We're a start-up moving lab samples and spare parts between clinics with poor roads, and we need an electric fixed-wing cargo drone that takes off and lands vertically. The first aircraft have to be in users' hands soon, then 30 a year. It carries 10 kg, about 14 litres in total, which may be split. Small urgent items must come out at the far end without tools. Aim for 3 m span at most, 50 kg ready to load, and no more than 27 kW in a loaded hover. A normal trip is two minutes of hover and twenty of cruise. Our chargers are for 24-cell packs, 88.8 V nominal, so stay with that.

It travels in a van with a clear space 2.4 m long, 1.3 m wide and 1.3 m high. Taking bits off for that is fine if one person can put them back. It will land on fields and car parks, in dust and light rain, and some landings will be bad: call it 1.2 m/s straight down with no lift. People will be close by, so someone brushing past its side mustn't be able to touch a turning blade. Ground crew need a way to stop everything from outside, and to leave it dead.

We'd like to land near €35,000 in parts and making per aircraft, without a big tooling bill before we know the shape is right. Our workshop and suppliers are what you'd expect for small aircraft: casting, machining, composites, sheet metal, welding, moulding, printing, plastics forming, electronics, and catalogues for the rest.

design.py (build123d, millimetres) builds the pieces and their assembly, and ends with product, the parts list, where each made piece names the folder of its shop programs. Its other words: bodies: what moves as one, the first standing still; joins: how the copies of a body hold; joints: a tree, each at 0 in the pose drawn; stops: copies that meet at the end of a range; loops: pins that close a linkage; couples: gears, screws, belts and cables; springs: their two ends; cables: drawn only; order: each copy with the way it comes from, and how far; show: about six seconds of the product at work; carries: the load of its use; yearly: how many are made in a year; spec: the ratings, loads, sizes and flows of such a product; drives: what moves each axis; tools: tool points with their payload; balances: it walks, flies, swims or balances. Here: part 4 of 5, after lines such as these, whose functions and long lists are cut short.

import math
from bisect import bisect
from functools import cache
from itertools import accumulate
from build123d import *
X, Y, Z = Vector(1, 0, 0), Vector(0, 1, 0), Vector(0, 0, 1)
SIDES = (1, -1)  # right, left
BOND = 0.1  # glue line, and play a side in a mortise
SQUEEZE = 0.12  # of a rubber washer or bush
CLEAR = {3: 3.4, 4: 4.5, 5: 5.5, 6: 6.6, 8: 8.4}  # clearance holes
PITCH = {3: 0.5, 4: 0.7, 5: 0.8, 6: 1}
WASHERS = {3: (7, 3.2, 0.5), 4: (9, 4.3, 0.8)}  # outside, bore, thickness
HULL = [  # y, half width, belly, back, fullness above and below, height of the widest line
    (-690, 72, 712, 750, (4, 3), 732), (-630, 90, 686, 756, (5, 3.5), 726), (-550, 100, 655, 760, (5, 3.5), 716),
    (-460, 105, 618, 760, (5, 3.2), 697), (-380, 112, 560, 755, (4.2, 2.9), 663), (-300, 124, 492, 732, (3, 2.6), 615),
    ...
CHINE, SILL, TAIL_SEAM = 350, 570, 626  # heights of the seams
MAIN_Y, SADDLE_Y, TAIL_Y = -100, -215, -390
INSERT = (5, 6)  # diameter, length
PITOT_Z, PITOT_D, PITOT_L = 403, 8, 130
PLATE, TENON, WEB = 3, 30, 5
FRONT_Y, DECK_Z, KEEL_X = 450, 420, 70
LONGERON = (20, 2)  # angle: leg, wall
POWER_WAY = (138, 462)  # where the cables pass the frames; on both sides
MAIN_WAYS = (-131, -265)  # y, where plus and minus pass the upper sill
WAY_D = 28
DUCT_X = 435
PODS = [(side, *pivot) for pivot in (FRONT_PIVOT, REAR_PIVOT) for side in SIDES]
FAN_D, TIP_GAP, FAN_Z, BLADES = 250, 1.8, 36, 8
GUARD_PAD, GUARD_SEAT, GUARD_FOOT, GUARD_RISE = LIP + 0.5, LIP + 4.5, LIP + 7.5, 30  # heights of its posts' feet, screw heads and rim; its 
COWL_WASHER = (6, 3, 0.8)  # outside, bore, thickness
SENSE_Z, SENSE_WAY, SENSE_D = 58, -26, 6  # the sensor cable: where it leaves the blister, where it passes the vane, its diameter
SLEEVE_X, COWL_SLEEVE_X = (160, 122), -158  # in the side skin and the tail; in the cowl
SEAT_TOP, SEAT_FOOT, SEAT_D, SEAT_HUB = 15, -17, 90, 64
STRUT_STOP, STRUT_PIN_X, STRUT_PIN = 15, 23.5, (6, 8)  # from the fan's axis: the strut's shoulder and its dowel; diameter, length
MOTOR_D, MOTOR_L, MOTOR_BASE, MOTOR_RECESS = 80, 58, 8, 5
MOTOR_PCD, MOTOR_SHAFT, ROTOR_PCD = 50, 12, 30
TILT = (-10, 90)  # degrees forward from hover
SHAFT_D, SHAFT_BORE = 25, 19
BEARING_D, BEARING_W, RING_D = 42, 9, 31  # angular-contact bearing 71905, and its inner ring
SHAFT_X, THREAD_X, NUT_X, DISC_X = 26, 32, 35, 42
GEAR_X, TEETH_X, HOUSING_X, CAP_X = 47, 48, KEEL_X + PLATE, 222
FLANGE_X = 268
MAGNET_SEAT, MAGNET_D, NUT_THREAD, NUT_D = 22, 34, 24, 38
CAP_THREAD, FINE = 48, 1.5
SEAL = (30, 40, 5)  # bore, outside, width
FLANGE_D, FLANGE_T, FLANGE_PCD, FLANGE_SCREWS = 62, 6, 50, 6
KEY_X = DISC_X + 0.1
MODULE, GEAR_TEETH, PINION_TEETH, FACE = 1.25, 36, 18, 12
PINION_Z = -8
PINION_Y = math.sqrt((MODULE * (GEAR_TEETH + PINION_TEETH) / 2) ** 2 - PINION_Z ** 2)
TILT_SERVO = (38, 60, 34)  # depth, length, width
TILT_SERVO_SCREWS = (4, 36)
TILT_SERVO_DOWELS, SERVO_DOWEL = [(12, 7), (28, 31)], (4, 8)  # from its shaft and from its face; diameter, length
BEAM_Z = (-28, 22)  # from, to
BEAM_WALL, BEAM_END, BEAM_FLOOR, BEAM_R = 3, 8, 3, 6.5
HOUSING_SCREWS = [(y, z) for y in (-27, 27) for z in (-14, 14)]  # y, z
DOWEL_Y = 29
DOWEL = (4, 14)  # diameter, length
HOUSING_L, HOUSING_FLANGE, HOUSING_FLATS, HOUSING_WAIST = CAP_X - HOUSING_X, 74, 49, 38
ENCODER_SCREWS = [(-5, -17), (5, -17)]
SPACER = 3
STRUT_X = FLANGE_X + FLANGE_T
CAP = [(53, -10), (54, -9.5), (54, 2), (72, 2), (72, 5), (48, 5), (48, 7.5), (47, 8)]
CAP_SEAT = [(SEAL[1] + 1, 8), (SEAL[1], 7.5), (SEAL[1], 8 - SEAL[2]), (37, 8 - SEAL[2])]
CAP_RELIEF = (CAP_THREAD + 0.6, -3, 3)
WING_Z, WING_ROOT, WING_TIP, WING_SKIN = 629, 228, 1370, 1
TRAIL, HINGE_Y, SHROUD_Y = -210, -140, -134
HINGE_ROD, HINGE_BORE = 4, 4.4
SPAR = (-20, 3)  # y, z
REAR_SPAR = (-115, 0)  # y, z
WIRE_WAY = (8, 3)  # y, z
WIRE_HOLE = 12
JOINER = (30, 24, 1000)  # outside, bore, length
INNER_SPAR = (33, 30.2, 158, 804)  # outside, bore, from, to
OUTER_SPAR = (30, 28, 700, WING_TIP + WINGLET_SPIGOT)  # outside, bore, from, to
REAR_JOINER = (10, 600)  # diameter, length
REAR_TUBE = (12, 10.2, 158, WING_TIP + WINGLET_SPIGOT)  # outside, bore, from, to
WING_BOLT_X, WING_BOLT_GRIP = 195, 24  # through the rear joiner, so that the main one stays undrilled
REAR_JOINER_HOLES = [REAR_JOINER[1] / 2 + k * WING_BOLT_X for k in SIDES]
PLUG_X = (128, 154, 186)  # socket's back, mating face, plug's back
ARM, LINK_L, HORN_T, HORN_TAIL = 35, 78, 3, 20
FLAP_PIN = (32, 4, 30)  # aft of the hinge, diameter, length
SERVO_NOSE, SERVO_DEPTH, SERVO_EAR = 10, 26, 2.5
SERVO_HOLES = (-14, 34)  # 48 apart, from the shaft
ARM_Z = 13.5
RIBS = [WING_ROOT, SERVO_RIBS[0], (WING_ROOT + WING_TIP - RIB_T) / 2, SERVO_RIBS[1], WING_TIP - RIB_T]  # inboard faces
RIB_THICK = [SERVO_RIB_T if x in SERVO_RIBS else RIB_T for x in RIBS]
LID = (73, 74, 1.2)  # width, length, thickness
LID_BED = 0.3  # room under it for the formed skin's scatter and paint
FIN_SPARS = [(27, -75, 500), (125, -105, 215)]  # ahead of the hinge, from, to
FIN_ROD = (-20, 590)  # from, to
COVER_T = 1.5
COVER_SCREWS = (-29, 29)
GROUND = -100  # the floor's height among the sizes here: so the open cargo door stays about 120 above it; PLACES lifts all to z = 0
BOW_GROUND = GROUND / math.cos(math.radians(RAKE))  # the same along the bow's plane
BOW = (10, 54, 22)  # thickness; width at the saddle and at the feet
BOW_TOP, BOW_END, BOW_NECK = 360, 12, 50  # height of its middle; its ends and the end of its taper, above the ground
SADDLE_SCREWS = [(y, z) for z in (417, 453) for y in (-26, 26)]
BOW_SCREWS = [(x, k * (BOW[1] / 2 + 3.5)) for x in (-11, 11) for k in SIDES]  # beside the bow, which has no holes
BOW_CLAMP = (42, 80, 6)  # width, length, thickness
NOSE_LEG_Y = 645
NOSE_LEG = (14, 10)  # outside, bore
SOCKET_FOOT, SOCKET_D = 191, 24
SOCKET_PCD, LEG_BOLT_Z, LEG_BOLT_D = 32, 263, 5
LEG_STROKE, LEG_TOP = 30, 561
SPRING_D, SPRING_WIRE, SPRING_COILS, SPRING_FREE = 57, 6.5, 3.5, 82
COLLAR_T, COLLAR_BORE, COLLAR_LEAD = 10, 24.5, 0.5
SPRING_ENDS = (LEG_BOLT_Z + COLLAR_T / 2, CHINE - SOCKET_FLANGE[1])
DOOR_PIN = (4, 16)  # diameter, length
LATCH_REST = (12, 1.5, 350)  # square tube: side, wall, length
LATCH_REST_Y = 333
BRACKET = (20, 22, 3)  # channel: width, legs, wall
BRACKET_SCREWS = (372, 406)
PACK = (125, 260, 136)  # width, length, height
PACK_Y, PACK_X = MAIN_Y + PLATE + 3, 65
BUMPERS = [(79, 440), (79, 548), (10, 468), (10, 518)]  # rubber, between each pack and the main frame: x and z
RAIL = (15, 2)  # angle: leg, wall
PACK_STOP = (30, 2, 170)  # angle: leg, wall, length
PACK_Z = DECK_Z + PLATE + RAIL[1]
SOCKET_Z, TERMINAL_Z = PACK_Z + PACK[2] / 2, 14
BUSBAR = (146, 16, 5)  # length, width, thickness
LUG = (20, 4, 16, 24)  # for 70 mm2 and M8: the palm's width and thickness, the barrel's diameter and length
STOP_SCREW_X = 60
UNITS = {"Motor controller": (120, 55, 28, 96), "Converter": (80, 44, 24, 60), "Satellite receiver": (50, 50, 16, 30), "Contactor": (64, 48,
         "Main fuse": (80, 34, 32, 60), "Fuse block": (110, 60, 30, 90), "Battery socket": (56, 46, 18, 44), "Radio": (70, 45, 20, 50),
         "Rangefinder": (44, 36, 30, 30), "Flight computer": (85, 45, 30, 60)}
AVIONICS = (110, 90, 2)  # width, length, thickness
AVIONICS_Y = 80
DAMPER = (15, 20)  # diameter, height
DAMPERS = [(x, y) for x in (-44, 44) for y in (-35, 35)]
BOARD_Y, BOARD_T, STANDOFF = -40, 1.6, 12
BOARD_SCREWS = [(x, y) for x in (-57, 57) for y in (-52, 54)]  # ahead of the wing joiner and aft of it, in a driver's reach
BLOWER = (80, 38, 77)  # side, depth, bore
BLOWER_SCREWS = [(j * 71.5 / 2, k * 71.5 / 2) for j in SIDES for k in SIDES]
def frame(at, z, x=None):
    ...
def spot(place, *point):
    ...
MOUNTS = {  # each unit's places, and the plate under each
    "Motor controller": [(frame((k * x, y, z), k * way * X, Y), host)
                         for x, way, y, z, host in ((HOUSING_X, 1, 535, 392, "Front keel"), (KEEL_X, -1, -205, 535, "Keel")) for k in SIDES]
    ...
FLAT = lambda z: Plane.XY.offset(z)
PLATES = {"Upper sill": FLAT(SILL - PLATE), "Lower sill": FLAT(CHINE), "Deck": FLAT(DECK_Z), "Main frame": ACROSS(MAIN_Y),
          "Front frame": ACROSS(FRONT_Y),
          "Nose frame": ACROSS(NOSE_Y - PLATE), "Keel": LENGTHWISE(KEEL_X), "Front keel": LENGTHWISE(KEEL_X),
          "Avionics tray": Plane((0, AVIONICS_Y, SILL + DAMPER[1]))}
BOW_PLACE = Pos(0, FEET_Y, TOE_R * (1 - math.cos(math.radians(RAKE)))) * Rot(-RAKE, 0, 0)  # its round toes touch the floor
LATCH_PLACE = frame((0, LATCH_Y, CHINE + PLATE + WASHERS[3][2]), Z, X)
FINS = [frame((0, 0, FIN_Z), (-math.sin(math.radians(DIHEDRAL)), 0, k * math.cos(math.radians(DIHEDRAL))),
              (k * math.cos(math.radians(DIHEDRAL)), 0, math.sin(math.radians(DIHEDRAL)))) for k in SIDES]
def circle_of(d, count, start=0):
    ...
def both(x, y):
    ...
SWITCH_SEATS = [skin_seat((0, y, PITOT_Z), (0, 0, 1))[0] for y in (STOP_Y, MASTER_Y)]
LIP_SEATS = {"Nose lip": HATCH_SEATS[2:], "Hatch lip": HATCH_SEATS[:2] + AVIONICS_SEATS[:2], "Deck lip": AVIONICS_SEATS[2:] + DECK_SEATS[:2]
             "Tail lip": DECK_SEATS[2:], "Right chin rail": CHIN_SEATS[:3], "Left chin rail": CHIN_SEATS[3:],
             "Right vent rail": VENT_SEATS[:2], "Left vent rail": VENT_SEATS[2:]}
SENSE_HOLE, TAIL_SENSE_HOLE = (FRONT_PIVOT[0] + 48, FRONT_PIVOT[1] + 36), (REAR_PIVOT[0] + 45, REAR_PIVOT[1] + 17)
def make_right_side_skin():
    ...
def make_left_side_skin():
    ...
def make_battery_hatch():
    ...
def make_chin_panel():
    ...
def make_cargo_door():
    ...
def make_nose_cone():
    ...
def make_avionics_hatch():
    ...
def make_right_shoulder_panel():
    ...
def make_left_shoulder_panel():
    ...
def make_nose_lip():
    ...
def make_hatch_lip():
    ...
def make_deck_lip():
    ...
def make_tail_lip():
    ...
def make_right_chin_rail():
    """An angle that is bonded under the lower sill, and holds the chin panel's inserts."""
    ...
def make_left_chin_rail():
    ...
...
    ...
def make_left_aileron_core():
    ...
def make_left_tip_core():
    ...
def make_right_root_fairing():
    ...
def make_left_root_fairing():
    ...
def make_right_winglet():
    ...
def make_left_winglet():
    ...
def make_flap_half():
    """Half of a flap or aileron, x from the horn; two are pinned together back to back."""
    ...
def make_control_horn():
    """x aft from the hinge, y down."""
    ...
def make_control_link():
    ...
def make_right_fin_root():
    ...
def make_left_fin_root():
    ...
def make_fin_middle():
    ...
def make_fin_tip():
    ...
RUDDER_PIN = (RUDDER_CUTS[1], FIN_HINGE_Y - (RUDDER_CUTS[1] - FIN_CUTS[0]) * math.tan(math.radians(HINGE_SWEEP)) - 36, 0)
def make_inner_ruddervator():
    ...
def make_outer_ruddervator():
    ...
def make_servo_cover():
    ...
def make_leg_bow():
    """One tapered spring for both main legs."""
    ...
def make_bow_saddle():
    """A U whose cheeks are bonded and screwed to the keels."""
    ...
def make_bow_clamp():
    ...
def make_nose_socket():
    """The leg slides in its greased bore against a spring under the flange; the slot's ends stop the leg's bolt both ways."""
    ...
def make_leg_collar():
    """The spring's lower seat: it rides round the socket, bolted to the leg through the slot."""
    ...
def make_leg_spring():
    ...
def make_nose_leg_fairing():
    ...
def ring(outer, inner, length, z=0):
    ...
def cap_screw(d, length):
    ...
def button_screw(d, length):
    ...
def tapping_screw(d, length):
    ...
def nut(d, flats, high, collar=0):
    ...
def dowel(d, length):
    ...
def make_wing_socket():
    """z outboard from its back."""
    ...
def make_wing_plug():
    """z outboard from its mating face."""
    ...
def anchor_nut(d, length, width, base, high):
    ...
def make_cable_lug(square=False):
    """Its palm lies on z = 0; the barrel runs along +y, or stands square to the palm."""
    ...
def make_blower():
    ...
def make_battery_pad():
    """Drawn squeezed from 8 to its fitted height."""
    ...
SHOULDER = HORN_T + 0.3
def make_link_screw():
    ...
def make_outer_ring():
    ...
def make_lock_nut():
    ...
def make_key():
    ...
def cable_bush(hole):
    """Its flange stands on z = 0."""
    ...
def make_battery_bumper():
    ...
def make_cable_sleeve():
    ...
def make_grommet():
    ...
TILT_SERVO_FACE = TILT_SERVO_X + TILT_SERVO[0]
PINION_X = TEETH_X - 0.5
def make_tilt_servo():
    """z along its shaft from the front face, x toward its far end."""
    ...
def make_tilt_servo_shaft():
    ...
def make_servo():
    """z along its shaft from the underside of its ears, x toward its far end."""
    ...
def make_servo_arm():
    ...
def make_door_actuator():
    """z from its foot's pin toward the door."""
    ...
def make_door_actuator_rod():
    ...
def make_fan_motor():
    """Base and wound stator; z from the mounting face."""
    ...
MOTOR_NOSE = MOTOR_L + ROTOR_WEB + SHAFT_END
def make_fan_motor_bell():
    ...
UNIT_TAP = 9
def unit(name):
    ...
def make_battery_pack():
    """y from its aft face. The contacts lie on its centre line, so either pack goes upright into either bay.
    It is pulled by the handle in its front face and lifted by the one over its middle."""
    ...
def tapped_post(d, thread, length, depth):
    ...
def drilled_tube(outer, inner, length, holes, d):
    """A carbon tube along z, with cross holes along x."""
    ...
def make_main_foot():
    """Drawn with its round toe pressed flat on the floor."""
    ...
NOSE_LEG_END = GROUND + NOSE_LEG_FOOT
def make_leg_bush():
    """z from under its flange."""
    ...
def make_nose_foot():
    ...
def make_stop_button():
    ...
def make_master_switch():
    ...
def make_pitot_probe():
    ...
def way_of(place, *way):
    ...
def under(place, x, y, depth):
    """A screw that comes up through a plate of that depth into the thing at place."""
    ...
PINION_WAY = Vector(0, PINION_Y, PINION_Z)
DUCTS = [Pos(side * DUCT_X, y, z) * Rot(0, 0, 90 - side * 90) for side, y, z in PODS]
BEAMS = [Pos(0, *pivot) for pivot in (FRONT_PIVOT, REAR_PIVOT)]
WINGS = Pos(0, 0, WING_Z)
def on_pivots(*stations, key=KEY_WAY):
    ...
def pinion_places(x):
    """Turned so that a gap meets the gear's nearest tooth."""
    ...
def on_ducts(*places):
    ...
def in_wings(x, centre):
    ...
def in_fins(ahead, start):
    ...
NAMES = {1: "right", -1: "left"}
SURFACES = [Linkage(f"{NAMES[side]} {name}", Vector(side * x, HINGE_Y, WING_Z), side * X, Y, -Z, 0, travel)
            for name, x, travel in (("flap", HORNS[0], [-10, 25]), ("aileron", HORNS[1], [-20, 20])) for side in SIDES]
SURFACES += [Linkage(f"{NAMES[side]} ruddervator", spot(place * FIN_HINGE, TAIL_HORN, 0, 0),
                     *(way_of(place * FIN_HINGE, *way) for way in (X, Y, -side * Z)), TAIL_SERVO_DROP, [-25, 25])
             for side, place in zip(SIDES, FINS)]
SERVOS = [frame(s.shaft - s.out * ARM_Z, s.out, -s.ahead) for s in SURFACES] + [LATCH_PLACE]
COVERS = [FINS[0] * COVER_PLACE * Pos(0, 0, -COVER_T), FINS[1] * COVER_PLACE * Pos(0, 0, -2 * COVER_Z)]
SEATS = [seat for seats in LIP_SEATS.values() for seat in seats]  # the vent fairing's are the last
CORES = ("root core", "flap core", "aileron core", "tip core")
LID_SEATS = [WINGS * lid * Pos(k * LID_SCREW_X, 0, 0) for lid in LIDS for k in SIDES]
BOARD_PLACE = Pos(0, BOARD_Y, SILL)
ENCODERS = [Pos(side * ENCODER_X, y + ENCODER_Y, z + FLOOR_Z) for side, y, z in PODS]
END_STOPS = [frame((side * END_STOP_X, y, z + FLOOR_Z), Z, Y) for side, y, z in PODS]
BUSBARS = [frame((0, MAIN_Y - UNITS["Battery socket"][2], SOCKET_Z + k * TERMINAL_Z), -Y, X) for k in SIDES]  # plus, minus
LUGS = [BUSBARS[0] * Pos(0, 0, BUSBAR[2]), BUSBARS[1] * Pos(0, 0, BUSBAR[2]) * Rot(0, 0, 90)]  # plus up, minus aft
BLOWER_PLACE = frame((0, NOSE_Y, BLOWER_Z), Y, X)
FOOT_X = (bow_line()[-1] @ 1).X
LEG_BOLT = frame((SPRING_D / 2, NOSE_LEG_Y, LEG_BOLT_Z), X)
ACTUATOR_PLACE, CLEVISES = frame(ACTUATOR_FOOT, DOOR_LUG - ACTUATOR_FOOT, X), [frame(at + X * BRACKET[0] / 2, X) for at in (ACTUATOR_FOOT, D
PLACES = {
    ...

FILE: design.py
    "Door actuator rod": [ACTUATOR_PLACE],
    "Actuator bracket": [Pos(0, MAIN_Y + PLATE, 0)],
    "Bracket screw": [frame((0, MAIN_Y, z), -Y) for z in BRACKET_SCREWS],
    "Bracket nut": [frame((0, MAIN_Y + PLATE + BRACKET[2], z), Y) for z in BRACKET_SCREWS],
    "Clevis screw": CLEVISES,
    "Clevis nut": [under(place, 0, 0, BRACKET[0]) for place in CLEVISES],
    # tilt joints
    "Cross beam": BEAMS,
    "Bearing housing": on_pivots(HOUSING_X, key=Y),
    "Seal cap": on_pivots(CAP_X, key=Y),
    "Lip seal": on_pivots(CAP_X + CAP_SEAT[-1][1]),
    "Housing screw": [place * Pos(y, z, FLANGE_T) for place in on_pivots(HOUSING_X, key=Y) for y, z in HOUSING_SCREWS],
    "Housing dowel": [place * Pos(k * DOWEL_Y, 0, FLANGE_T - DOWEL[1]) for place in on_pivots(HOUSING_X, key=Y) for k in SIDES],
    "Bearing outer ring": on_pivots(HOUSING_X, CAP_X - BEARING_W),
    "Bearing inner ring": on_pivots(HOUSING_X, CAP_X - BEARING_W),
    "Pivot shaft": on_pivots(SHAFT_X),
    "Key": on_pivots(KEY_X),
    "Tilt gear": on_pivots(GEAR_X),
    "Stop disc": on_pivots(DISC_X),
    "Lock nut": on_pivots(NUT_X),
    "Encoder magnet": on_pivots(SHAFT_X),
    "Grommet": on_pivots(SHAFT_X),
    "Duct strut": on_pivots(STRUT_X),
    "Flange screw": [under(place, x, y, 0) for place in on_pivots(FLANGE_X) for x, y in circle_of(FLANGE_PCD, FLANGE_SCREWS)],
    "Tilt servo": [frame(Vector(side * TILT_SERVO_FACE, y, z) + PINION_WAY, side * X, Y) for side, y, z in PODS],
    "Tilt servo shaft": pinion_places(TILT_SERVO_FACE),
    "Tilt pinion": pinion_places(PINION_X),
    "Tilt servo screw": [under(beam, x, y, -BEAM_Z[0]) for beam in BEAMS for x, y in SERVO_FOOT_HOLES],
    "Servo dowel": [beam * Pos(x, y, BEAM_Z[0]) for beam in BEAMS for x, y in SERVO_DOWEL_HOLES],
    "End stop": END_STOPS,
    "End stop screw": [under(place, 0, 0, BEAM_FLOOR) for place in END_STOPS],
    "Encoder board": [place * Pos(0, 0, SPACER) for place in ENCODERS],
    "Encoder spacer": [place * Pos(*p) for place in ENCODERS for p in ENCODER_SCREWS],
    "Encoder screw": [place * Pos(*p, SPACER + BOARD_T) for place in ENCODERS for p in ENCODER_SCREWS],
    # ducts and fans
    **{name: DUCTS for name in ("Inboard cowl", "Outboard cowl", "Inboard liner", "Outboard liner", "Duct lip", "Stator", "Tail cone", "Motor seat")},
    "Duct rib": on_ducts(Location(), Rot(0, 0, 180)),
    "Clockwise rotor": DUCTS[::3],
    "Anticlockwise rotor": DUCTS[1:3],
    "Cowl washer": on_ducts(*(seat * Pos(0, 0, -SQUEEZE) for seat in COWL_SEATS)),
    "Cowl screw": on_ducts(*(seat * Pos(0, 0, COWL_WASHER[2] - SQUEEZE) for seat in COWL_SEATS)),
    "Strut dowel": on_ducts(Pos(-STRUT_PIN_X, 0, -SHAFT_BORE / 2 - STRUT_PIN[1])),
    "Fan motor": on_ducts(Pos(0, 0, SEAT_TOP)),
    "Fan motor bell": on_ducts(Pos(0, 0, SEAT_TOP)),
    "Motor screw": on_ducts(*[under(Location(), x, y, -SEAT_FOOT) for x, y in circle_of(MOTOR_PCD, 4, 45)]),
    "Cone screw": on_ducts(*CONE_SEATS),
    "Inlet guard": DUCTS,
    "Guard screw": on_ducts(*[Pos(x, y, GUARD_SEAT) for x, y in GUARD_SCREWS]),
    "Cowl sleeve": on_ducts(frame((COWL_SLEEVE_X, 0, SENSE_Z), -X)),
    "Skin sleeve": [frame((side * x, *at), side * X) for x, at in zip(SLEEVE_X, (SENSE_HOLE, TAIL_SENSE_HOLE)) for side in SIDES],
    "Rotor screw": on_ducts(*[Pos(x, y, ROTOR_TOP) for x, y in circle_of(ROTOR_PCD, 4)]),
    "Spinner": on_ducts(Pos(0, 0, ROTOR_TOP)),
    "Spinner screw": on_ducts(Pos(0, 0, ROTOR_TOP + SPINNER_SEAT)),
    # wing, tail and their linkages
    "Wing joiner": in_wings(-JOINER[2] / 2, SPAR)[:1],
    "Rear joiner": in_wings(-REAR_JOINER[1] / 2, REAR_SPAR)[:1],
    "Inner spar": in_wings(INNER_SPAR[2], SPAR),
    "Outer spar": in_wings(OUTER_SPAR[2], SPAR),
    "Rear spar": in_wings(REAR_TUBE[2], REAR_SPAR),
    "Wing hinge rod": in_wings(WING_ROOT, (HINGE_Y, 0)),
    "Rib bush": [in_wings(x + thick, WIRE_WAY)[k] for k in range(2) for x, thick in zip(RIBS[:3], RIB_THICK)],
    "Wing bolt": [WINGS * Pos(k * WING_BOLT_X, REAR_SPAR[0], REAR_SPAR[1] + WING_BOLT_GRIP / 2) for k in SIDES],
    "Wing nut": [under(WINGS, k * WING_BOLT_X, REAR_SPAR[0], WING_BOLT_GRIP / 2 - REAR_SPAR[1]) for k in SIDES],
    "Wing socket": in_wings(PLUG_X[0], WIRE_WAY),
    "Wing plug": in_wings(PLUG_X[1], WIRE_WAY),
    "Flap half": [frame(s.hinge, k * s.out.X * Z, k * s.out) for s in SURFACES[:4] for k in SIDES],
    "Joining pin": [frame(s.hinge - Y * FLAP_PIN[0] - s.out * FLAP_PIN[2] / 2, s.out) for s in SURFACES[:4]] + [
        frame(spot(place, *RUDDER_PIN) - s.out * FLAP_PIN[2] / 2, s.out) for place, s in zip(FINS, SURFACES[4:])],
    "Fin spar": in_fins(*FIN_SPARS[0][:2]),
    "Fin front spar": in_fins(*FIN_SPARS[1][:2]),
    "Fin hinge rod": in_fins(0, FIN_ROD[0]),
    "Servo": SERVOS,
    "Servo arm": [frame(s.shaft - s.out * ARM_Z, s.out, s.down) for s in SURFACES] + [LATCH_PLACE * Rot(0, 0, -90)],
    "Servo screw": [place * Pos(x, 0, SERVO_EAR) for place in SERVOS[:4] for x in SERVO_HOLES],
    "Latch screw": [LATCH_PLACE * Pos(x, 0, SERVO_EAR) for x in SERVO_HOLES],
    "Latch washer": [under(LATCH_PLACE, x, 0, 0) for x in SERVO_HOLES],
    "Latch nut": [under(LATCH_PLACE, x, 0, WASHERS[3][2] + PLATE) for x in SERVO_HOLES],
    "Latch rest": [Pos(0, LATCH_REST_Y, CHINE + PLATE + LATCH_REST[0] / 2)],
    "Servo lid": [WINGS * lid * Pos(0, 0, LID_BED) for lid in LIDS],
    "Lid screw": [seat * Pos(0, 0, LID_BED + LID[2]) for seat in LID_SEATS],
    "Lid nut": [under(seat, 0, 0, WING_SKIN + BOND) * Rot(0, 0, 90) for seat in LID_SEATS],
    "Control horn": [frame(s.hinge - s.axis * HORN_T / 2, s.axis, -s.ahead) for s in SURFACES],
    "Control link": [frame(s.pins[0] + s.out * SHOULDER / 2, s.out, s.pins[1] - s.pins[0]) for s in SURFACES],
    "Link screw": [frame(pin + s.out * HORN_T / 2, s.out) for s in SURFACES for pin in s.pins],
    "Servo cover": COVERS,
    "Servo cover screw": [under(COVERS[0], x, 0, 0) for x in COVER_SCREWS] + [COVERS[1] * Pos(x, 0, COVER_T) for x in COVER_SCREWS],
    # legs
    "Leg bow": [BOW_PLACE],
    "Bow saddle": [BOW_PLACE],
    "Bow clamp": [BOW_PLACE * Pos(0, 0, BOW_TOP - BOW[0] / 2 - BOW_CLAMP[2])],
    "Main foot": [BOW_PLACE * Pos(k * FOOT_X, 0, BOW_GROUND) for k in SIDES],
    "Bow screw": [under(BOW_PLACE, x, y, BOW[0] / 2 + BOW_CLAMP[2] - BOW_TOP) for x, y in BOW_SCREWS],
    "Saddle screw": [BOW_PLACE * frame((k * (HOUSING_X + (LONGERON[1] if at == SADDLE_SCREWS[1] else 0)), *at), k * X) for k in SIDES
                     for at in SADDLE_SCREWS],
    "Nose socket": [Pos(0, NOSE_LEG_Y, SOCKET_FOOT)],
    "Socket screw": [Pos(x, NOSE_LEG_Y + y, CHINE + PLATE) for x, y in circle_of(SOCKET_PCD, 4, 45)],
    "Nose leg": [Pos(0, NOSE_LEG_Y, NOSE_LEG_END)],
    "Nose foot": [Pos(0, NOSE_LEG_Y, GROUND)],
    "Leg bolt": [LEG_BOLT],
    "Leg nut": [under(LEG_BOLT, 0, 0, SPRING_D)],
    "Leg collar": [Pos(0, NOSE_LEG_Y, SPRING_ENDS[0] - COLLAR_T)],
    "Leg spring": [Pos(0, NOSE_LEG_Y, SPRING_ENDS[0])],
    "Leg bush": [Pos(0, NOSE_LEG_Y, SILL)],
    # batteries and electrics
    "Battery pack": [Pos(k * PACK_X, PACK_Y, SOCKET_Z) for k in SIDES],
    "Battery rail": [frame((k * PACK_X + j * (PACK[0] / 2 + RAIL[1] + 0.3), PACK_Y + PACK[1] / 2, DECK_Z + PLATE), j * Y, -j * X) for k in SIDES
                     for j in SIDES],
    "Battery pad": [Pos(k * (KEEL_X + 2), PACK_Y + PACK[1] / 2, PACK_Z + PACK[2]) for k in SIDES],
    "Battery bumper": [frame((k * x, MAIN_Y + PLATE, z), -Y) for k in SIDES for x, z in BUMPERS],
    "Way bush": [*(frame((x, MAIN_Y + PLATE, z), Y) for x, z in both(*POWER_WAY)), Pos(0, MAIN_WAYS[0], SILL)],
    "Battery stop": [frame((0, PACK_Y + PACK[1], DECK_Z + PLATE), X, Y)],
    "Stop screw": [Pos(k * STOP_SCREW_X, STOP_SCREW_Y, DECK_Z + PLATE + PACK_STOP[1]) for k in SIDES],
    "Anchor nut": [under(Location(), k * STOP_SCREW_X, STOP_SCREW_Y, -DECK_Z) for k in SIDES],
    "Busbar": BUSBARS,
    "Busbar cover": [frame((0, MAIN_Y, SOCKET_Z), -Y, X)],
    "Terminal screw": [place * Pos(k * PACK_X, 0, BUSBAR[2]) for place in BUSBARS for k in SIDES],
    "Plus lug": LUGS[:1],
    "Minus lug": LUGS[1:],
    "Lug screw": [place * Pos(0, 0, LUG[1]) for place in LUGS],
    "Lug nut": [under(place, 0, 0, 0) for place in BUSBARS],
    "Blower": [BLOWER_PLACE],
    "Blower screw": [BLOWER_PLACE * Pos(*p, BLOWER[1]) for p in BLOWER_SCREWS],
    "Blower nut": [under(BLOWER_PLACE, *p, PLATE) for p in BLOWER_SCREWS],
    **{f"{name} screw": [under(place, k * UNITS[name][3] / 2, 0, AVIONICS[2] if host == "Avionics tray" else PLATE) for place, host in places
                         for k in SIDES]
       for name, places in MOUNTS.items()},
    "Damper": [Pos(x, AVIONICS_Y + y, SILL) for x, y in DAMPERS],
    "Damper screw": [under(FLAT(SILL).location, x, AVIONICS_Y + y, PLATE) for x, y in DAMPERS] + [
        PLATES["Avionics tray"].location * Pos(*p, AVIONICS[2]) for p in DAMPERS],
    "Power board": [BOARD_PLACE * Pos(0, 0, STANDOFF)],
    "Standoff": [BOARD_PLACE * Pos(*p) for p in BOARD_SCREWS],
    "Board screw": [under(BOARD_PLACE, *p, PLATE) for p in BOARD_SCREWS] + [BOARD_PLACE * Pos(*p, STANDOFF + BOARD_T) for p in BOARD_SCREWS],
    "Stop button": [SWITCH_SEATS[0] * Pos(0, 0, 1)],
    "Master switch": [SWITCH_SEATS[1] * Pos(0, 0, 1)],
    "Button nut": [under(seat, 0, 0, 5) for seat in SWITCH_SEATS],
    "Pitot probe": [frame((0, HULL[-1][0] - 30, PITOT_Z), Y)],
}


PLACES = {name: [Pos(0, 0, -GROUND) * place for place in places] for name, places in PLACES.items()}  # the feet stand on z = 0


def copies(name, piece):
    return [place * piece for place in PLACES[name]]


if __name__ == "__main__":
    assembly = Compound(children=[
        *copies("Right side skin", make_right_side_skin()),  # Right side skin
        *copies("Left side skin", make_left_side_skin()),  # Left side skin
        *copies("Battery hatch", make_battery_hatch()),  # Battery hatch
        *copies("Chin panel", make_chin_panel()),  # Chin panel
        *copies("Cargo door", make_cargo_door()),  # Cargo door
        *copies("Avionics hatch", make_avionics_hatch()),  # Avionics hatch
        *copies("Right shoulder panel", make_right_shoulder_panel()),  # Right shoulder panel
        *copies("Left shoulder panel", make_left_shoulder_panel()),  # Left shoulder panel
        *copies("Right upper wing skin", make_right_upper_wing_skin()),  # Right upper wing skin
        *copies("Right lower wing skin", make_right_lower_wing_skin()),  # Right lower wing skin
        *copies("Left upper wing skin", make_left_upper_wing_skin()),  # Left upper wing skin
        *copies("Left lower wing skin", make_left_lower_wing_skin()),  # Left lower wing skin
        *copies("Inboard cowl", make_inboard_cowl()),  # Inboard cowl
        *copies("Outboard cowl", make_outboard_cowl()),  # Outboard cowl
        *copies("Inboard liner", make_inboard_liner()),  # Inboard liner
        *copies("Outboard liner", make_outboard_liner()),  # Outboard liner
        *copies("Nose cone", make_nose_cone()),  # Nose cone
        *copies("Vent fairing", make_vent_fairing()),  # Vent fairing
        *copies("Tail deck", make_tail_deck()),  # Tail deck
        *copies("Tail belly", make_tail_belly()),  # Tail belly
        *copies("Tail top", make_tail_top()),  # Tail top
        *copies("Hinge fairing", make_hinge_fairing()),  # Hinge fairing
        *copies("Nose leg fairing", make_nose_leg_fairing()),  # Nose leg fairing
        *copies("Right root fairing", make_right_root_fairing()),  # Right root fairing
        *copies("Left root fairing", make_left_root_fairing()),  # Left root fairing
        *copies("Right winglet", make_right_winglet()),  # Right winglet
        *copies("Left winglet", make_left_winglet()),  # Left winglet
        *copies("Flap half", make_flap_half()),  # Flap half
        *copies("Right fin root", make_right_fin_root()),  # Right fin root
        *copies("Left fin root", make_left_fin_root()),  # Left fin root
        *copies("Fin middle", make_fin_middle()),  # Fin middle
        *copies("Fin tip", make_fin_tip()),  # Fin tip
        *copies("Inner ruddervator", make_inner_ruddervator()),  # Inner ruddervator
        *copies("Outer ruddervator", make_outer_ruddervator()),  # Outer ruddervator
        *copies("Servo lid", make_servo_lid()),  # Servo lid
        *copies("Vent grille", make_vent_grille()),  # Vent grille
        *copies("Stator", make_stator()),  # Stator
        *copies("Tail cone", make_tail_cone()),  # Tail cone
        *copies("Spinner", make_spinner()),  # Spinner
        *copies("Clockwise rotor", make_clockwise_rotor()),  # Clockwise rotor
        *copies("Anticlockwise rotor", make_anticlockwise_rotor()),  # Anticlockwise rotor
        *copies("Duct rib", make_duct_rib()),  # Duct rib
        *copies("Duct lip", make_duct_lip()),  # Duct lip
        *copies("Inlet guard", make_inlet_guard()),  # Inlet guard

        *copies("Cargo tray", make_cargo_tray()),  # Cargo tray
        *copies("Cargo box", make_cargo_box()),  # Cargo box
        *copies("Door beam", make_door_beam()),  # Door beam
        *copies("Door yoke", make_door_yoke()),  # Door yoke
        *copies("Door catch", make_door_catch()),  # Door catch
        *copies("Nose lip", make_nose_lip()),  # Nose lip
        *copies("Hatch lip", make_hatch_lip()),  # Hatch lip
        *copies("Deck lip", make_deck_lip()),  # Deck lip
        *copies("Tail lip", make_tail_lip()),  # Tail lip
        *copies("Right chin rail", make_right_chin_rail()),  # Right chin rail
        *copies("Left chin rail", make_left_chin_rail()),  # Left chin rail
        *copies("Right vent rail", make_right_vent_rail()),  # Right vent rail
        *copies("Left vent rail", make_left_vent_rail()),  # Left vent rail
        *copies("Busbar cover", make_busbar_cover()),  # Busbar cover
        *copies("Right root core", make_right_root_core()),  # Right root core
        *copies("Right flap core", make_right_flap_core()),  # Right flap core
        *copies("Right aileron core", make_right_aileron_core()),  # Right aileron core
        *copies("Right tip core", make_right_tip_core()),  # Right tip core
        *copies("Left root core", make_left_root_core()),  # Left root core
        *copies("Left flap core", make_left_flap_core()),  # Left flap core
        *copies("Left aileron core", make_left_aileron_core()),  # Left aileron core
        *copies("Left tip core", make_left_tip_core()),  # Left tip core
        *copies("Upper sill", make_upper_sill()),  # Upper sill
        *copies("Lower sill", make_lower_sill()),  # Lower sill
        *copies("Deck", make_deck()),  # Deck
        *copies("Main frame", make_main_frame()),  # Main frame
        *copies("Front frame", make_front_frame()),  # Front frame
        *copies("Nose frame", make_nose_frame()),  # Nose frame
        *copies("Keel", make_keel()),  # Keel
        *copies("Front keel", make_front_keel()),  # Front keel
        *copies("Bearing housing", make_bearing_housing()),  # Bearing housing
        *copies("Pivot shaft", make_pivot_shaft()),  # Pivot shaft
        *copies("Duct strut", make_duct_strut()),  # Duct strut
        *copies("Leg bow", make_leg_bow()),  # Leg bow
        *copies("Cross beam", make_cross_beam()),  # Cross beam
        *copies("Motor seat", make_motor_seat()),  # Motor seat
        *copies("Seal cap", make_seal_cap()),  # Seal cap
        *copies("Root rib", make_root_rib()),  # Root rib
        *copies("Flap rib", make_flap_rib()),  # Flap rib
        *copies("Middle rib", make_middle_rib()),  # Middle rib
        *copies("Aileron rib", make_aileron_rib()),  # Aileron rib
        *copies("Tip rib", make_tip_rib()),  # Tip rib
        *copies("Avionics tray", make_avionics_tray()),  # Avionics tray
        *copies("Battery rail", make_battery_rail()),  # Battery rail
        *copies("Battery stop", make_battery_stop()),  # Battery stop
        *copies("Bow saddle", make_bow_saddle()),  # Bow saddle
        *copies("Actuator bracket", make_actuator_bracket()),  # Actuator bracket
        *copies("Right longeron", make_right_longeron()),  # Right longeron
        *copies("Left longeron", make_left_longeron()),  # Left longeron
        *copies("Tail bridge", make_tail_bridge()),  # Tail bridge
        *copies("Latch rest", make_latch_rest()),  # Latch rest
        *copies("Control horn", make_control_horn()),  # Control horn
        *copies("Control link", make_control_link()),  # Control link
        *copies("Bow clamp", make_bow_clamp()),  # Bow clamp
        *copies("Nose socket", make_nose_socket()),  # Nose socket
        *copies("Leg collar", make_leg_collar()),  # Leg collar
        *copies("Leg spring", make_leg_spring()),  # Leg spring
        *copies("Servo cover", make_servo_cover()),  # Servo cover
        *copies("Tilt gear", make_tilt_gear()),  # Tilt gear
        *copies("Tilt pinion", make_tilt_pinion()),  # Tilt pinion
        *copies("Stop disc", make_stop_disc()),  # Stop disc
        *copies("Busbar", make_busbar()),  # Busbar
        *copies("Power board", make_power_board()),  # Power board
        *copies("Encoder board", make_encoder_board()),  # Encoder board
        *copies("Cover insert", ring(INSERT[0], 4, INSERT[1], -INSERT[1])),  # Cover insert
        *copies("Cover screw", button_screw(4, 8)),  # Cover screw
        *copies("Nose screw", tapping_screw(3.5, 13)),  # Nose screw
        *copies("Vent screw", button_screw(4, 8)),  # Vent screw
        *copies("Belly screw", tapping_screw(3.5, 13)),  # Belly screw
        *copies("Tail washer", ring(*WASHERS[4])),  # Tail washer
        *copies("Tail screw", button_screw(4, 12)),  # Tail screw
        *copies("Bridge screw", button_screw(4, 10)),  # Bridge screw
        *copies("Door pin", dowel(*DOOR_PIN)),  # Door pin
        *copies("Lip seal", ring(SEAL[1], SEAL[0], SEAL[2])),  # Lip seal
        *copies("Housing screw", cap_screw(5, 16)),  # Housing screw
        *copies("Housing dowel", dowel(*DOWEL)),  # Housing dowel
        *copies("Bearing outer ring", make_outer_ring()),  # Bearing outer ring
        *copies("Bearing inner ring", ring(RING_D, SHAFT_D, BEARING_W)),  # Bearing inner ring
        *copies("Key", make_key()),  # Key
        *copies("Lock nut", make_lock_nut()),  # Lock nut
        *copies("Encoder magnet", ring(MAGNET_D, MAGNET_SEAT + 0.1, THREAD_X - SHAFT_X)),  # Encoder magnet
        *copies("Grommet", make_grommet()),  # Grommet
        *copies("Flange screw", cap_screw(5, 12)),  # Flange screw
        *copies("Tilt servo", make_tilt_servo()),  # Tilt servo
        *copies("Tilt servo shaft", make_tilt_servo_shaft()),  # Tilt servo shaft
        *copies("Tilt servo screw", button_screw(4, 10)),  # Tilt servo screw
        *copies("Servo dowel", dowel(*SERVO_DOWEL)),  # Servo dowel
        *copies("End stop", nut(5, 8, 4.7)),  # End stop
        *copies("End stop screw", button_screw(5, 8)),  # End stop screw
        *copies("Encoder spacer", ring(6, 3.2, SPACER)),  # Encoder spacer
        *copies("Encoder screw", cap_screw(3, 8)),  # Encoder screw
        *copies("Rib bush", cable_bush(WIRE_HOLE)),  # Rib bush
        *copies("Way bush", cable_bush(WAY_D)),  # Way bush
        *copies("Battery bumper", make_battery_bumper()),  # Battery bumper
        *copies("Cowl washer", ring(*COWL_WASHER)),  # Cowl washer
        *copies("Cowl screw", tapping_screw(2.9, 9.5)),  # Cowl screw
        *copies("Strut dowel", dowel(*STRUT_PIN)),  # Strut dowel
        *copies("Fan motor", make_fan_motor()),  # Fan motor
        *copies("Fan motor bell", make_fan_motor_bell()),  # Fan motor bell
        *copies("Cone screw", tapping_screw(2.9, 13)),  # Cone screw
        *copies("Guard screw", tapping_screw(2.9, 13)),  # Guard screw
        *copies("Cowl sleeve", make_cable_sleeve()),  # Cowl sleeve
        *copies("Skin sleeve", make_cable_sleeve()),  # Skin sleeve
        *copies("Motor screw", cap_screw(5, 40)),  # Motor screw
        *copies("Rotor screw", cap_screw(5, 10)),  # Rotor screw
        *copies("Spinner screw", cap_screw(4, 12)),  # Spinner screw
        *copies("Wing joiner", ring(*JOINER)),  # Wing joiner
        *copies("Rear joiner", drilled_tube(REAR_JOINER[0], 0, REAR_JOINER[1], REAR_JOINER_HOLES, CLEAR[3])),  # Rear joiner
        *copies("Inner spar", ring(*INNER_SPAR[:2], INNER_SPAR[3] - INNER_SPAR[2])),  # Inner spar
        *copies("Outer spar", ring(*OUTER_SPAR[:2], OUTER_SPAR[3] - OUTER_SPAR[2])),  # Outer spar
        *copies("Rear spar", drilled_tube(*REAR_TUBE[:2], REAR_TUBE[3] - REAR_TUBE[2], [WING_BOLT_X - REAR_TUBE[2]], CLEAR[3])),  # Rear spar
        *copies("Wing hinge rod", ring(HINGE_ROD, 0, WING_TIP - WING_ROOT)),  # Wing hinge rod
        *copies("Wing bolt", cap_screw(3, 30)),  # Wing bolt
        *copies("Wing nut", nut(3, 5.5, 2.4, 1.6)),  # Wing nut
        *copies("Wing socket", make_wing_socket()),  # Wing socket
        *copies("Wing plug", make_wing_plug()),  # Wing plug
        *copies("Joining pin", ring(FLAP_PIN[1], 0, FLAP_PIN[2])),  # Joining pin
        *copies("Fin spar", ring(*REAR_TUBE[:2], FIN_SPARS[0][2] - FIN_SPARS[0][1])),  # Fin spar
        *copies("Fin front spar", ring(*REAR_TUBE[:2], FIN_SPARS[1][2] - FIN_SPARS[1][1])),  # Fin front spar
        *copies("Fin hinge rod", ring(HINGE_ROD, 0, FIN_ROD[1] - FIN_ROD[0])),  # Fin hinge rod
        *copies("Servo", make_servo()),  # Servo
        *copies("Servo arm", make_servo_arm()),  # Servo arm
        *copies("Servo screw", cap_screw(3, 6)),  # Servo screw
        *copies("Lid screw", button_screw(3, 6)),  # Lid screw
        *copies("Lid nut", anchor_nut(3, 16, 8, 1, 4)),  # Lid nut
        *copies("Latch washer", ring(*WASHERS[3])),  # Latch washer
        *copies("Latch screw", cap_screw(3, 12)),  # Latch screw
        *copies("Latch nut", nut(3, 5.5, 2.4, 1.6)),  # Latch nut
        *copies("Link screw", make_link_screw()),  # Link screw
        *copies("Servo cover screw", tapping_screw(2.9, 9.5)),  # Servo cover screw
        *copies("Main foot", make_main_foot()),  # Main foot
        *copies("Bow screw", cap_screw(6, 30)),  # Bow screw
        *copies("Saddle screw", button_screw(6, 12)),  # Saddle screw
        *copies("Socket screw", cap_screw(5, 10)),  # Socket screw
        *copies("Nose leg", drilled_tube(*NOSE_LEG, LEG_TOP - NOSE_LEG_END, [LEG_BOLT_Z - NOSE_LEG_END], CLEAR[LEG_BOLT_D])),  # Nose leg
        *copies("Nose foot", make_nose_foot()),  # Nose foot
        *copies("Leg bolt", cap_screw(LEG_BOLT_D, 65)),  # Leg bolt
        *copies("Leg nut", nut(LEG_BOLT_D, 8, 4.7, 1.5)),  # Leg nut
        *copies("Leg bush", make_leg_bush()),  # Leg bush
        *copies("Battery pack", make_battery_pack()),  # Battery pack
        *copies("Battery pad", make_battery_pad()),  # Battery pad
        *copies("Stop screw", cap_screw(5, 12)),  # Stop screw
        *copies("Anchor nut", anchor_nut(5, 24, 12, 1.2, 6)),  # Anchor nut
        *copies("Terminal screw", cap_screw(6, 12)),  # Terminal screw
        *copies("Plus lug", make_cable_lug()),  # Plus lug
        *copies("Minus lug", make_cable_lug(square=True)),  # Minus lug
        *copies("Lug screw", cap_screw(8, 20)),  # Lug screw
        *copies("Lug nut", nut(8, 13, 6.8, 2.4)),  # Lug nut
        *copies("Blower", make_blower()),  # Blower
        *copies("Blower screw", cap_screw(4, 50)),  # Blower screw
        *copies("Blower nut", nut(4, 7, 3.2, 1.8)),  # Blower nut
        *copies("Door actuator", make_door_actuator()),  # Door actuator
        *copies("Door actuator rod", make_door_actuator_rod()),  # Door actuator rod
        *copies("Bracket screw", button_screw(4, 12)),  # Bracket screw
        *copies("Bracket nut", nut(4, 7, 3.2, 1.8)),  # Bracket nut
        *copies("Clevis screw", cap_screw(4, 30)),  # Clevis screw
        *copies("Clevis nut", nut(4, 7, 3.2, 1.8)),  # Clevis nut
        *copies("Damper", tapped_post(DAMPER[0], 4, DAMPER[1], 8.5)),  # Damper
        *copies("Damper screw", button_screw(4, 10)),  # Damper screw
        *copies("Standoff", ring(6, 3, STANDOFF)),  # Standoff
        *copies("Board screw", cap_screw(3, 6)),  # Board screw
        *copies("Stop button", make_stop_button()),  # Stop button
        *copies("Master switch", make_master_switch()),  # Master switch
        *copies("Button nut", nut(16, 20, 4)),  # Button nut
        *copies("Pitot probe", make_pitot_probe()),  # Pitot probe
        *copies("Motor controller", unit("Motor controller")),  # Motor controller
        *copies("Motor controller screw", button_screw(4, 10)),  # Motor controller screw
        *copies("Converter", unit("Converter")),  # Converter
        *copies("Converter screw", button_screw(4, 10)),  # Converter screw
        *copies("Satellite receiver", unit("Satellite receiver")),  # Satellite receiver
        *copies("Satellite receiver screw", button_screw(4, 10)),  # Satellite receiver screw
        *copies("Contactor", unit("Contactor")),  # Contactor
        *copies("Contactor screw", button_screw(4, 10)),  # Contactor screw
        *copies("Main fuse", unit("Main fuse")),  # Main fuse
        *copies("Main fuse screw", button_screw(4, 10)),  # Main fuse screw
        *copies("Fuse block", unit("Fuse block")),  # Fuse block
        *copies("Fuse block screw", button_screw(4, 10)),  # Fuse block screw
        *copies("Battery socket", unit("Battery socket")),  # Battery socket
        *copies("Battery socket screw", button_screw(4, 10)),  # Battery socket screw
        *copies("Radio", unit("Radio")),  # Radio
        *copies("Radio screw", button_screw(4, 10)),  # Radio screw
        *copies("Rangefinder", unit("Rangefinder")),  # Rangefinder
        *copies("Rangefinder screw", button_screw(4, 10)),  # Rangefinder screw
        *copies("Flight computer", unit("Flight computer")),  # Flight computer
        *copies("Flight computer screw", button_screw(4, 10)),  # Flight computer screw
    ])


# ======== The product

MADE = [  # material, finish, pieces
    ("ABS", "white paint",
     ["Right side skin", "Left side skin", "Battery hatch", "Chin panel", "Cargo door", "Avionics hatch", "Right shoulder panel",
      "Left shoulder panel", "Right upper wing skin", "Right lower wing skin", "Left upper wing skin", "Left lower wing skin", "Inboard cowl",
      "Outboard cowl"]),
    ("ABS", "black plastic", ["Inboard liner", "Outboard liner"]),
    ("PA12", "white paint",
     ["Nose cone", "Vent fairing", "Tail deck", "Tail belly", "Tail top", "Hinge fairing", "Nose leg fairing", "Right root fairing",
      "Left root fairing", "Right winglet", "Left winglet", "Flap half", "Right fin root", "Left fin root", "Fin middle", "Fin tip",
      "Inner ruddervator", "Outer ruddervator", "Servo lid"]),
    ("PA12", "black plastic", ["Vent grille", "Duct lip", "Inlet guard", "Stator", "Tail cone", "Spinner"]),
    ("PA12", "dark grey plastic",
     ["Duct rib", "Cargo tray", "Cargo box", "Door yoke", "Door catch", "Busbar cover", *LIP_SEATS,
      *(f"{side} {core}" for side in ("Right", "Left") for core in CORES)]),
    ("phenolic laminate", "black plastic", ["Upper sill", "Lower sill", "Deck", "Main frame", "Front frame", "Nose frame", "Keel", "Front keel"]),
    ("aluminium 7075-T6", "black paint", ["Bearing housing", "Pivot shaft", "Duct strut", "Leg bow"]),
    ("aluminium 7075-T6", "aluminium", ["Cross beam", "Motor seat", "Seal cap", "Door beam"]),
    ("aluminium 6061-T6", "aluminium",
     ["Root rib", "Flap rib", "Middle rib", "Aileron rib", "Tip rib", "Avionics tray", "Battery rail", "Battery stop", "Bow saddle",
      "Actuator bracket", "Right longeron", "Left longeron", "Tail bridge", "Latch rest"]),
    ("aluminium 6061-T6", "black paint", ["Control horn", "Control link", "Bow clamp"]),
    ("aluminium 6061-T6", "white paint", ["Nose socket", "Servo cover"]),
    ("case-hardening steel 16MnCr5", "steel", ["Tilt gear", "Tilt pinion"]),
    ("wear steel 450 HB", "steel", ["Stop disc"]),
    ("copper", "copper", ["Busbar"]),
    ("FR4", "green plastic", ["Power board", "Encoder board"]),
    ("aluminium 6061-T6", "aluminium", ["Leg collar"]),
    ("spring steel", "zinc steel", ["Leg spring"]),
]
STANDARD = {
    "INSERT M4x6": ["Cover insert"],
    "ISO7380 M4x8": ["Cover screw", "Vent screw"],
    "ISO7380 M3x6": ["Lid screw"],
    "ISO7380 M4x12": ["Bracket screw", "Tail screw"],
    "ISO7380 M5x8": ["End stop screw"],
    "ISO7380 M6x12": ["Saddle screw"],
    "ISO7380 M4x10": ["Tilt servo screw", "Damper screw", "Bridge screw", *(f"{name} screw" for name in UNITS)],
    "TAPPING 3.5x13": ["Nose screw", "Belly screw"],
    "TAPPING 2.9x9.5": ["Cowl screw", "Servo cover screw"],
    "TAPPING 2.9x13": ["Cone screw", "Guard screw"],
    "ISO4762 M3x6": ["Board screw", "Servo screw"],
    "ISO4762 M3x8": ["Encoder screw"],
    "ISO4762 M3x12": ["Latch screw"],
    "ISO4762 M3x30": ["Wing bolt"],
    "ISO4762 M4x12": ["Spinner screw"],
    "ISO4762 M4x30": ["Clevis screw"],
    "ISO4762 M4x50": ["Blower screw"],
    "ISO4762 M5x10": ["Socket screw", "Rotor screw"],
    "ISO4762 M5x12": ["Flange screw", "Stop screw"],
    "ISO4762 M5x16": ["Housing screw"],
    "ISO4762 M5x40": ["Motor screw"],
    "ISO4762 M5x65": ["Leg bolt"],
    "ISO4762 M6x12": ["Terminal screw"],
    "ISO4762 M6x30": ["Bow screw"],
    "ISO4762 M8x20": ["Lug screw"],
    "ISO10511 M3": ["Latch nut", "Wing nut"],
    "ISO10511 M4": ["Bracket nut", "Clevis nut", "Blower nut"],
    "ISO7040 M5": ["Leg nut"],
    "ISO7040 M8": ["Lug nut"],
    "ISO4032 M5": ["End stop"],
    "ISO7089 M3": ["Latch washer"],
    "ISO7089 M4": ["Tail washer"],
    "FOOT 10x3": ["Battery bumper"],
    "ISO2338 4x14": ["Housing dowel"],
    "ISO2338 4x8": ["Servo dowel"],
    "ISO2338 4x16": ["Door pin"],
    "ISO2338 6x8": ["Strut dowel"],
}


def thread(d, start, end, male=False, pitch=None):
    return {"male": male, "d": d, "pitch": pitch or PITCH[d], "from": list(start), "to": list(end)}


def bought(name, material, finish, grams, *threads):
    return {"bought": name, "material": material, "finish": finish, "grams": grams, **({"threads": list(threads)} if threads else {})}


def carbon(outer, inner, length):
    grams = round(1.55e-3 * math.pi / 4 * (outer ** 2 - inner ** 2) * length, 1)
    return bought(f"carbon fibre tube {outer} x {inner}, {length} long" if inner else f"carbon fibre rod {outer}, {length} long", "carbon fibre",
                  "black plastic", grams)


def electrical(name, rating, finish, grams, *more):
    return bought(rating, "aluminium", finish, grams, *(thread(4, (x, 0, 0), (x, 0, UNIT_TAP)) for x, _ in both(UNITS[name][3] / 2, 0)), *more)


BEARING_NAME = "angular contact ball bearing 71905, 25 x 42 x 9, sealed"
TILT_SERVO_NAME = "brushless servo actuator 24 V 60 W, gearbox 200:1, 8 N m rated, 15 N m peak, with driver, encoder and power-off brake"
SERVO_NAME = "brushless servo 24 V 12 W, steel gears, 3 N m rated, 4.5 N m peak, with position feedback and aluminium arm"
MOTOR_NAME = "brushless outrunner motor 76 to 101 V, 6.7 kW rated, 9.4 kW peak, 12800 rpm at 76 V, with sealed bearings, Hall sensors and thermistor"
ROTOR_NAME = "ducted fan rotor 250, 8 carbon blades on an aluminium hub, bore 12 H7, balanced to G2.5, 14000 rpm at most"
ACTUATOR_NAME = "linear actuator 24 V 15 W, self-locking lead screw, 50 stroke, 600 N rated, 900 N peak, with driver and position feedback"
SOCKET_HIGH = UNITS["Battery socket"][2]
PIECES = {
    **{name: {"folder": name.lower().replace(" ", "_"), "material": material, "finish": finish} for material, finish, names in MADE
       for name in names},
    **{name: {"bought": standard} for standard, names in STANDARD.items() for name in names},
    "Bearing outer ring": bought(BEARING_NAME, "bearing steel 100Cr6", "steel", 28),
    "Bearing inner ring": bought(BEARING_NAME, "bearing steel 100Cr6", "steel", 15),
    "Lip seal": bought("shaft seal 30 x 40 x 5", "rubber NBR", "black rubber", 4),
    "Key": bought("parallel key DIN 6885-3 B, 5 x 3 x 18", "steel C45", "steel", 2),
    "Lock nut": bought("slotted nut DIN 70852, M24 x 1.5", "steel C45", "blackened steel", 35,
                       thread(NUT_THREAD, (0, 0, 0), (0, 0, DISC_X - NUT_X), pitch=FINE)),
    "Encoder magnet": bought("ring magnet 34 x 22 x 6, magnetised across", "ferrite", "dark grey plastic", 15),
    "Grommet": bought("cable bush for a 19 bore", "rubber EPDM", "black rubber", 1),
    "Clockwise rotor": bought(f"clockwise {ROTOR_NAME}", "carbon fibre", "black plastic", 250),
    "Anticlockwise rotor": bought(f"anticlockwise {ROTOR_NAME}", "carbon fibre", "black plastic", 250),
    **dict.fromkeys(("Cowl sleeve", "Skin sleeve"), bought("cable sleeve for a 9 hole, 12 long", "rubber EPDM", "black rubber", 0.4)),
    "Encoder spacer": bought("nylon spacer 6 x 3.2 x 3", "PA6", "white plastic", 0.1),
    "Tilt servo": bought(TILT_SERVO_NAME, "aluminium", "black paint", 240,
                         *(thread(4, (x, k * TILT_SERVO[2] / 2, -TILT_SERVO[0] / 2), (x, k * (TILT_SERVO[2] / 2 - 9), -TILT_SERVO[0] / 2))
                           for x in TILT_SERVO_SCREWS for k in SIDES)),
    "Tilt servo shaft": bought(TILT_SERVO_NAME, "steel C45", "steel", 22),
    "Servo": bought(SERVO_NAME, "aluminium", "black paint", 76),
    "Servo arm": bought(SERVO_NAME, "aluminium", "black paint", 5, thread(3, (ARM, 0, ARM_Z - HORN_T / 2), (ARM, 0, ARM_Z + HORN_T / 2))),
    "Door actuator": bought(ACTUATOR_NAME, "aluminium", "black paint", 120),
    "Door actuator rod": bought(ACTUATOR_NAME, "stainless steel 304", "stainless steel", 20),
    "Link screw": bought("shoulder screw 4 x 3.3, M3", "stainless steel 304", "stainless steel", 1.5,
                         thread(3, (0, 0, 0), (0, 0, -HORN_T - 0.5), male=True)),
    "Fan motor": bought(MOTOR_NAME, "aluminium", "copper", 830,
                        *(thread(5, (x, y, 0), (x, y, MOTOR_BASE + 1)) for x, y in circle_of(MOTOR_PCD, 4, 45))),
    "Fan motor bell": bought(MOTOR_NAME, "steel C45", "blackened steel", 470, thread(4, (0, 0, MOTOR_NOSE), (0, 0, MOTOR_NOSE - 11)),
                             *(thread(5, (x, y, MOTOR_L), (x, y, MOTOR_L - 7)) for x, y in circle_of(ROTOR_PCD, 4))),
    "Wing joiner": carbon(*JOINER),
    "Rear joiner": carbon(REAR_JOINER[0], 0, REAR_JOINER[1]),
    "Wing hinge rod": carbon(HINGE_ROD, 0, WING_TIP - WING_ROOT),
    "Wing socket": bought("self-mating round socket 16, 8 poles, 5 A", "PA6", "black plastic", 8),
    "Wing plug": bought("self-mating round plug 16, 8 poles, 5 A", "PA6", "black plastic", 8),
    **{name: carbon(outer, inner, end - start)
       for name, (outer, inner, start, end) in (("Inner spar", INNER_SPAR), ("Outer spar", OUTER_SPAR), ("Rear spar", REAR_TUBE))},
    **{name: carbon(*REAR_TUBE[:2], end - start) for name, (_, start, end) in zip(("Fin spar", "Fin front spar"), FIN_SPARS)},
    "Fin hinge rod": carbon(HINGE_ROD, 0, FIN_ROD[1] - FIN_ROD[0]),
    "Joining pin": carbon(FLAP_PIN[1], 0, FLAP_PIN[2]),
    "Nose leg": carbon(*NOSE_LEG, LEG_TOP - NOSE_LEG_END),
    "Leg bush": bought("flanged polymer plain bush 14 x 16 x 17", "PA6-GF30", "dark grey plastic", 1.5),
    "Main foot": bought("rubber end cap for flat bar 22 x 10", "rubber EPDM", "black rubber", 10),
    "Nose foot": bought("rubber ferrule for tube 14", "rubber EPDM", "light grey rubber", 6),
    "Battery pack": bought("lithium battery pack 24S 88.8 V (100.8 V charged) 22 Ah, 200 A rated, 330 A peak, with keyed contacts, 300 A fuse, "
                           "thermistors, and a precharging output switch on an enable loop", "aluminium", "dark blue plastic", 10000),
    "Rib bush": bought("cable bush for a 12 hole", "rubber EPDM", "black rubber", 0.3),
    "Way bush": bought("cable bush for a 28 hole", "rubber EPDM", "black rubber", 1),
    "Cowl washer": bought("sealing washer 6 x 3 x 0.8", "rubber EPDM", "light grey rubber", 0.1),
    "Battery pad": bought("self-adhesive foam strip 12 x 8", "foam", "black rubber", 3),
    "Anchor nut": bought("bonded anchor nut M5", "stainless steel 304", "stainless steel", 5, thread(5, (0, 0, 0), (0, 0, 6))),
    "Lid nut": bought("bonded anchor nut M3", "stainless steel 304", "stainless steel", 1.2, thread(3, (0, 0, 0), (0, 0, 4))),
    "Plus lug": bought("crimp lug 70 mm2, M8", "copper", "copper", 30),
    "Minus lug": bought("right-angle crimp lug 70 mm2, M8", "copper", "copper", 30),
    "Blower": bought("axial fan 80 x 80 x 38, 24 V 25 W, 200 m3/h, IP55, with filter guard", "PBT-GF30", "black plastic", 170),
    "Damper": bought("rubber vibration mount 15 x 20, M4 both ends", "rubber NR", "black rubber", 8, thread(4, (0, 0, 0), (0, 0, 8.5)),
                     thread(4, (0, 0, DAMPER[1]), (0, 0, DAMPER[1] - 8.5))),
    "Standoff": bought("tapped spacer M3 x 12", "brass C360", "brass", 2, thread(3, (0, 0, 0), (0, 0, STANDOFF))),
    "Stop button": bought("emergency stop button 16 mm, normally closed, 24 V 3 A", "PC", "red plastic", 18,
                          thread(16, (0, 0, 0), (0, 0, -14), male=True, pitch=1)),
    "Master switch": bought("key switch 16 mm, two positions, 24 V 3 A", "PC", "black plastic", 20,
                            thread(16, (0, 0, 0), (0, 0, -14), male=True, pitch=1)),
    "Button nut": bought("panel nut M16 x 1", "PA6", "black plastic", 2, thread(16, (0, 0, 0), (0, 0, 4), pitch=1)),
    "Pitot probe": bought("pitot probe with airspeed sensor 5 V", "aluminium", "aluminium", 25),
    "Motor controller": electrical("Motor controller", "brushless motor controller 150 V 200 A with CAN bus, fan-cooled heat sink 0.35 K/W",
                                   "aluminium", 380),
    "Converter": electrical("Converter", "DC-DC converter 60 to 150 V in, 24 V 15 A out, with ORing output for parallel use", "aluminium", 150),
    "Satellite receiver": electrical("Satellite receiver", "GNSS receiver with antenna and compass 5 V", "black plastic", 40),
    "Contactor": electrical("Contactor", "contactor 150 V 500 A continuous with precharge, coil 24 V 4 W", "black plastic", 380),
    "Main fuse": electrical("Main fuse", "fuse 500 A 150 V in its holder", "red plastic", 90),
    "Fuse block": electrical("Fuse block", "fuse block 150 V, 4 x 150 A and 2 x 7.5 A, with minus bus and current sensor", "black plastic", 200),
    "Battery socket": electrical("Battery socket", "self-mating keyed battery connector 300 A with signal contacts", "orange plastic", 70,
                                 *(thread(6, (0, k * TERMINAL_Z, SOCKET_HIGH), (0, k * TERMINAL_Z, SOCKET_HIGH - UNIT_TAP)) for k in SIDES)),
    "Radio": electrical("Radio", "telemetry radio with antenna 5 V 2 W", "black paint", 70),
    "Rangefinder": electrical("Rangefinder", "laser rangefinder 5 V", "black plastic", 40),
    "Flight computer": electrical("Flight computer", "flight computer with two redundant 5 V inputs, three inertial units and barometer",
                                  "orange plastic", 100),
}
PIECES["Seal cap"]["threads"] = [thread(CAP_THREAD, (0, 0, CAP[0][1]), (0, 0, CAP_RELIEF[1]), pitch=FINE)]
PIECES["Bearing housing"]["threads"] = [thread(CAP_THREAD, (0, 0, HOUSING_L), (0, 0, HOUSING_L - 12), male=True, pitch=FINE)]


def named(name, share=0, of=1):
    """The copies of a piece, or one of several equal shares of them."""
    count = len(PLACES[name]) // of
    return [f"{name}-{share * count + k + 1}" for k in range(count)]


def one(name, k=0):
    return f"{name}-{k + 1}"


def numbers(vector):
    return [round(v, 6) for v in vector]


def lifted(point):
    """A point among the sizes above, where it lies when the feet stand on z = 0."""
    return numbers(Vector(*point) - Z * GROUND)


def fit(name, way, travel, share=0, of=1, also=None):
    """Steps that bring those copies from way, which is given in the piece's own axes; also: the other part of a bought unit."""
    steps = {}
    for copy in named(name, share, of):
        k = int(copy.rpartition("-")[2]) - 1
        steps.setdefault((*numbers(way_of(PLACES[name][k], *way)), k if also else 0), []).extend([copy, one(also, k)] if also else [copy])
    return [{"put": names, "from": list(key[:3]), "travel": travel} for key, names in steps.items()]


def drive_in(name, share=0, of=1, travel=25):
    return fit(name, Z, travel, share, of)


def bring(copy, *moves):
    """One step in the aircraft's axes: the moves that would take the copy out again."""
    names = [copy] if isinstance(copy, str) else copy
    return [{"put": names, "path": [numbers(m) for m in moves]} if len(moves) > 1
            else {"put": names, "from": numbers(moves[0].normalized()), "travel": round(moves[0].length, 1)}]


def group(name, first, *steps):
    return [{"group": name, "steps": [{"put": [first]}, *(step for part in steps for step in part)]}]


def at_seats(name, seats):
    """Steps that drive in that piece's copies at those seats of the covers."""
    return [step for seat in seats for step in drive_in(name, SEATS.index(seat), len(PLACES[name]))]


def mounted(name, share=0, of=1):
    return fit(name, Z, 40, share, of) + drive_in(f"{name} screw", share, of)


POD_NAMES = [f"{end} {NAMES[side]}" for end in ("front", "rear") for side in SIDES]
ROTORS = ["Clockwise rotor-1", "Anticlockwise rotor-1", "Anticlockwise rotor-2", "Clockwise rotor-2"]  # diagonal fans turn the same way
BODIES, JOINTS, COUPLES, LOOPS, DRIVES, JOINS = {"airframe": ["Main frame-1"]}, [], [], [], [], []

# Thread locker holds every screw in a metal thread that has no lock nut; these, which turn or shake most, are listed as glued
LOCKED = [("Fan motor bell", "Rotor screw", "Spinner screw"), ("Fan motor", "Motor screw"), ("Duct strut", "Flange screw"),
          ("Pivot shaft", "Lock nut"), ("Bearing housing", "Seal cap"), ("End stop", "End stop screw")]


def bond(copy, *others, how="glue"):
    JOINS.extend([copy, other, how] for other in others)


for i, (name, (side, y, z)) in enumerate(zip(POD_NAMES, PODS)):
    of = lambda *pieces: [copy for piece in pieces for copy in named(piece, i, 4)]
    BODIES[f"{name} duct"] = of("Pivot shaft", "Bearing inner ring", "Key", "Tilt gear", "Stop disc", "Lock nut", "Encoder magnet", "Grommet",
                                "Duct strut", "Flange screw", "Inboard cowl", "Outboard cowl", "Inboard liner", "Outboard liner", "Duct rib",
                                "Duct lip", "Stator", "Cowl washer", "Cowl screw", "Motor seat", "Strut dowel", "Fan motor", "Motor screw",
                                "Tail cone", "Cone screw", "Cowl sleeve", "Inlet guard", "Guard screw")
    BODIES[f"{name} rotor"] = [ROTORS[i], *of("Fan motor bell", "Rotor screw", "Spinner", "Spinner screw")]
    BODIES[f"{name} pinion"] = of("Tilt servo shaft", "Tilt pinion")
    JOINTS += [{"name": f"{name} tilt", "type": "hinge", "on": "airframe", "moves": f"{name} duct", "at": [side * (HOUSING_X + CAP_X) / 2, y, z],
                "axis": [-1, 0, 0], "range": list(TILT)},
               {"name": f"{name} fan", "type": "hinge", "on": f"{name} duct", "moves": f"{name} rotor", "at": [side * DUCT_X, y, z + FAN_Z],
                "axis": [0, 0, -1 if i in (0, 3) else 1]},
               {"name": f"{name} pinion", "type": "hinge", "on": "airframe", "moves": f"{name} pinion",
                "at": [side * TILT_SERVO_FACE, y + PINION_Y, z + PINION_Z], "axis": [-1, 0, 0]}]
    COUPLES.append({"follows": f"{name} pinion", "drive": f"{name} tilt", "ratio": -GEAR_TEETH / PINION_TEETH,
                    "between": of("Tilt pinion", "Tilt gear")})
    DRIVES += [{"joint": f"{name} tilt", "by": of("Tilt servo", "Tilt servo shaft"), "rated": 15, "peak": 28, "speed": 65, "brake": True},
               {"joint": f"{name} fan", "by": of("Fan motor", "Fan motor bell"), "rated": 5, "peak": 7, "speed": 12800 * 6}]
    bond(*of("Bearing housing", "Bearing outer ring"), how="press")  # back to back; the lock nut sets their preload
    bond(*of("Pivot shaft", "Grommet"), how="press")  # the shaft slides into the inner rings, and the lock nut clamps them
    bond(one("Cross beam", i // 2), *of("Housing dowel", "Servo dowel"), how="press")
    bond(*of("Motor seat", "Strut dowel"), how="press")
    bond(*of("Seal cap", "Lip seal"), how="press")
    bond(*of("Tilt servo shaft", "Tilt pinion"))  # keyed, and held by retaining compound
    bond(*of("Pivot shaft", "Encoder magnet"))
    bond(*of("Inboard cowl", "Cowl sleeve"), how="press")
    bond(("Right side skin-1", "Left side skin-1", "Tail top-1", "Tail top-1")[i], *of("Skin sleeve"), how="press")
    for pieces in LOCKED:
        bond(*of(*pieces))
    bond(*of("Duct strut", "Motor seat", "Stator"))
    bond(*of("Stator", "Motor seat", "Inboard liner", "Outboard liner"))
    for strap in of("Duct rib", "Duct lip"):
        bond(strap, *of("Inboard liner", "Outboard liner", "Inboard cowl", "Outboard cowl"))
    for half in ("Inboard", "Outboard"):
        bond(*of(f"{half} cowl", f"{half} liner"))
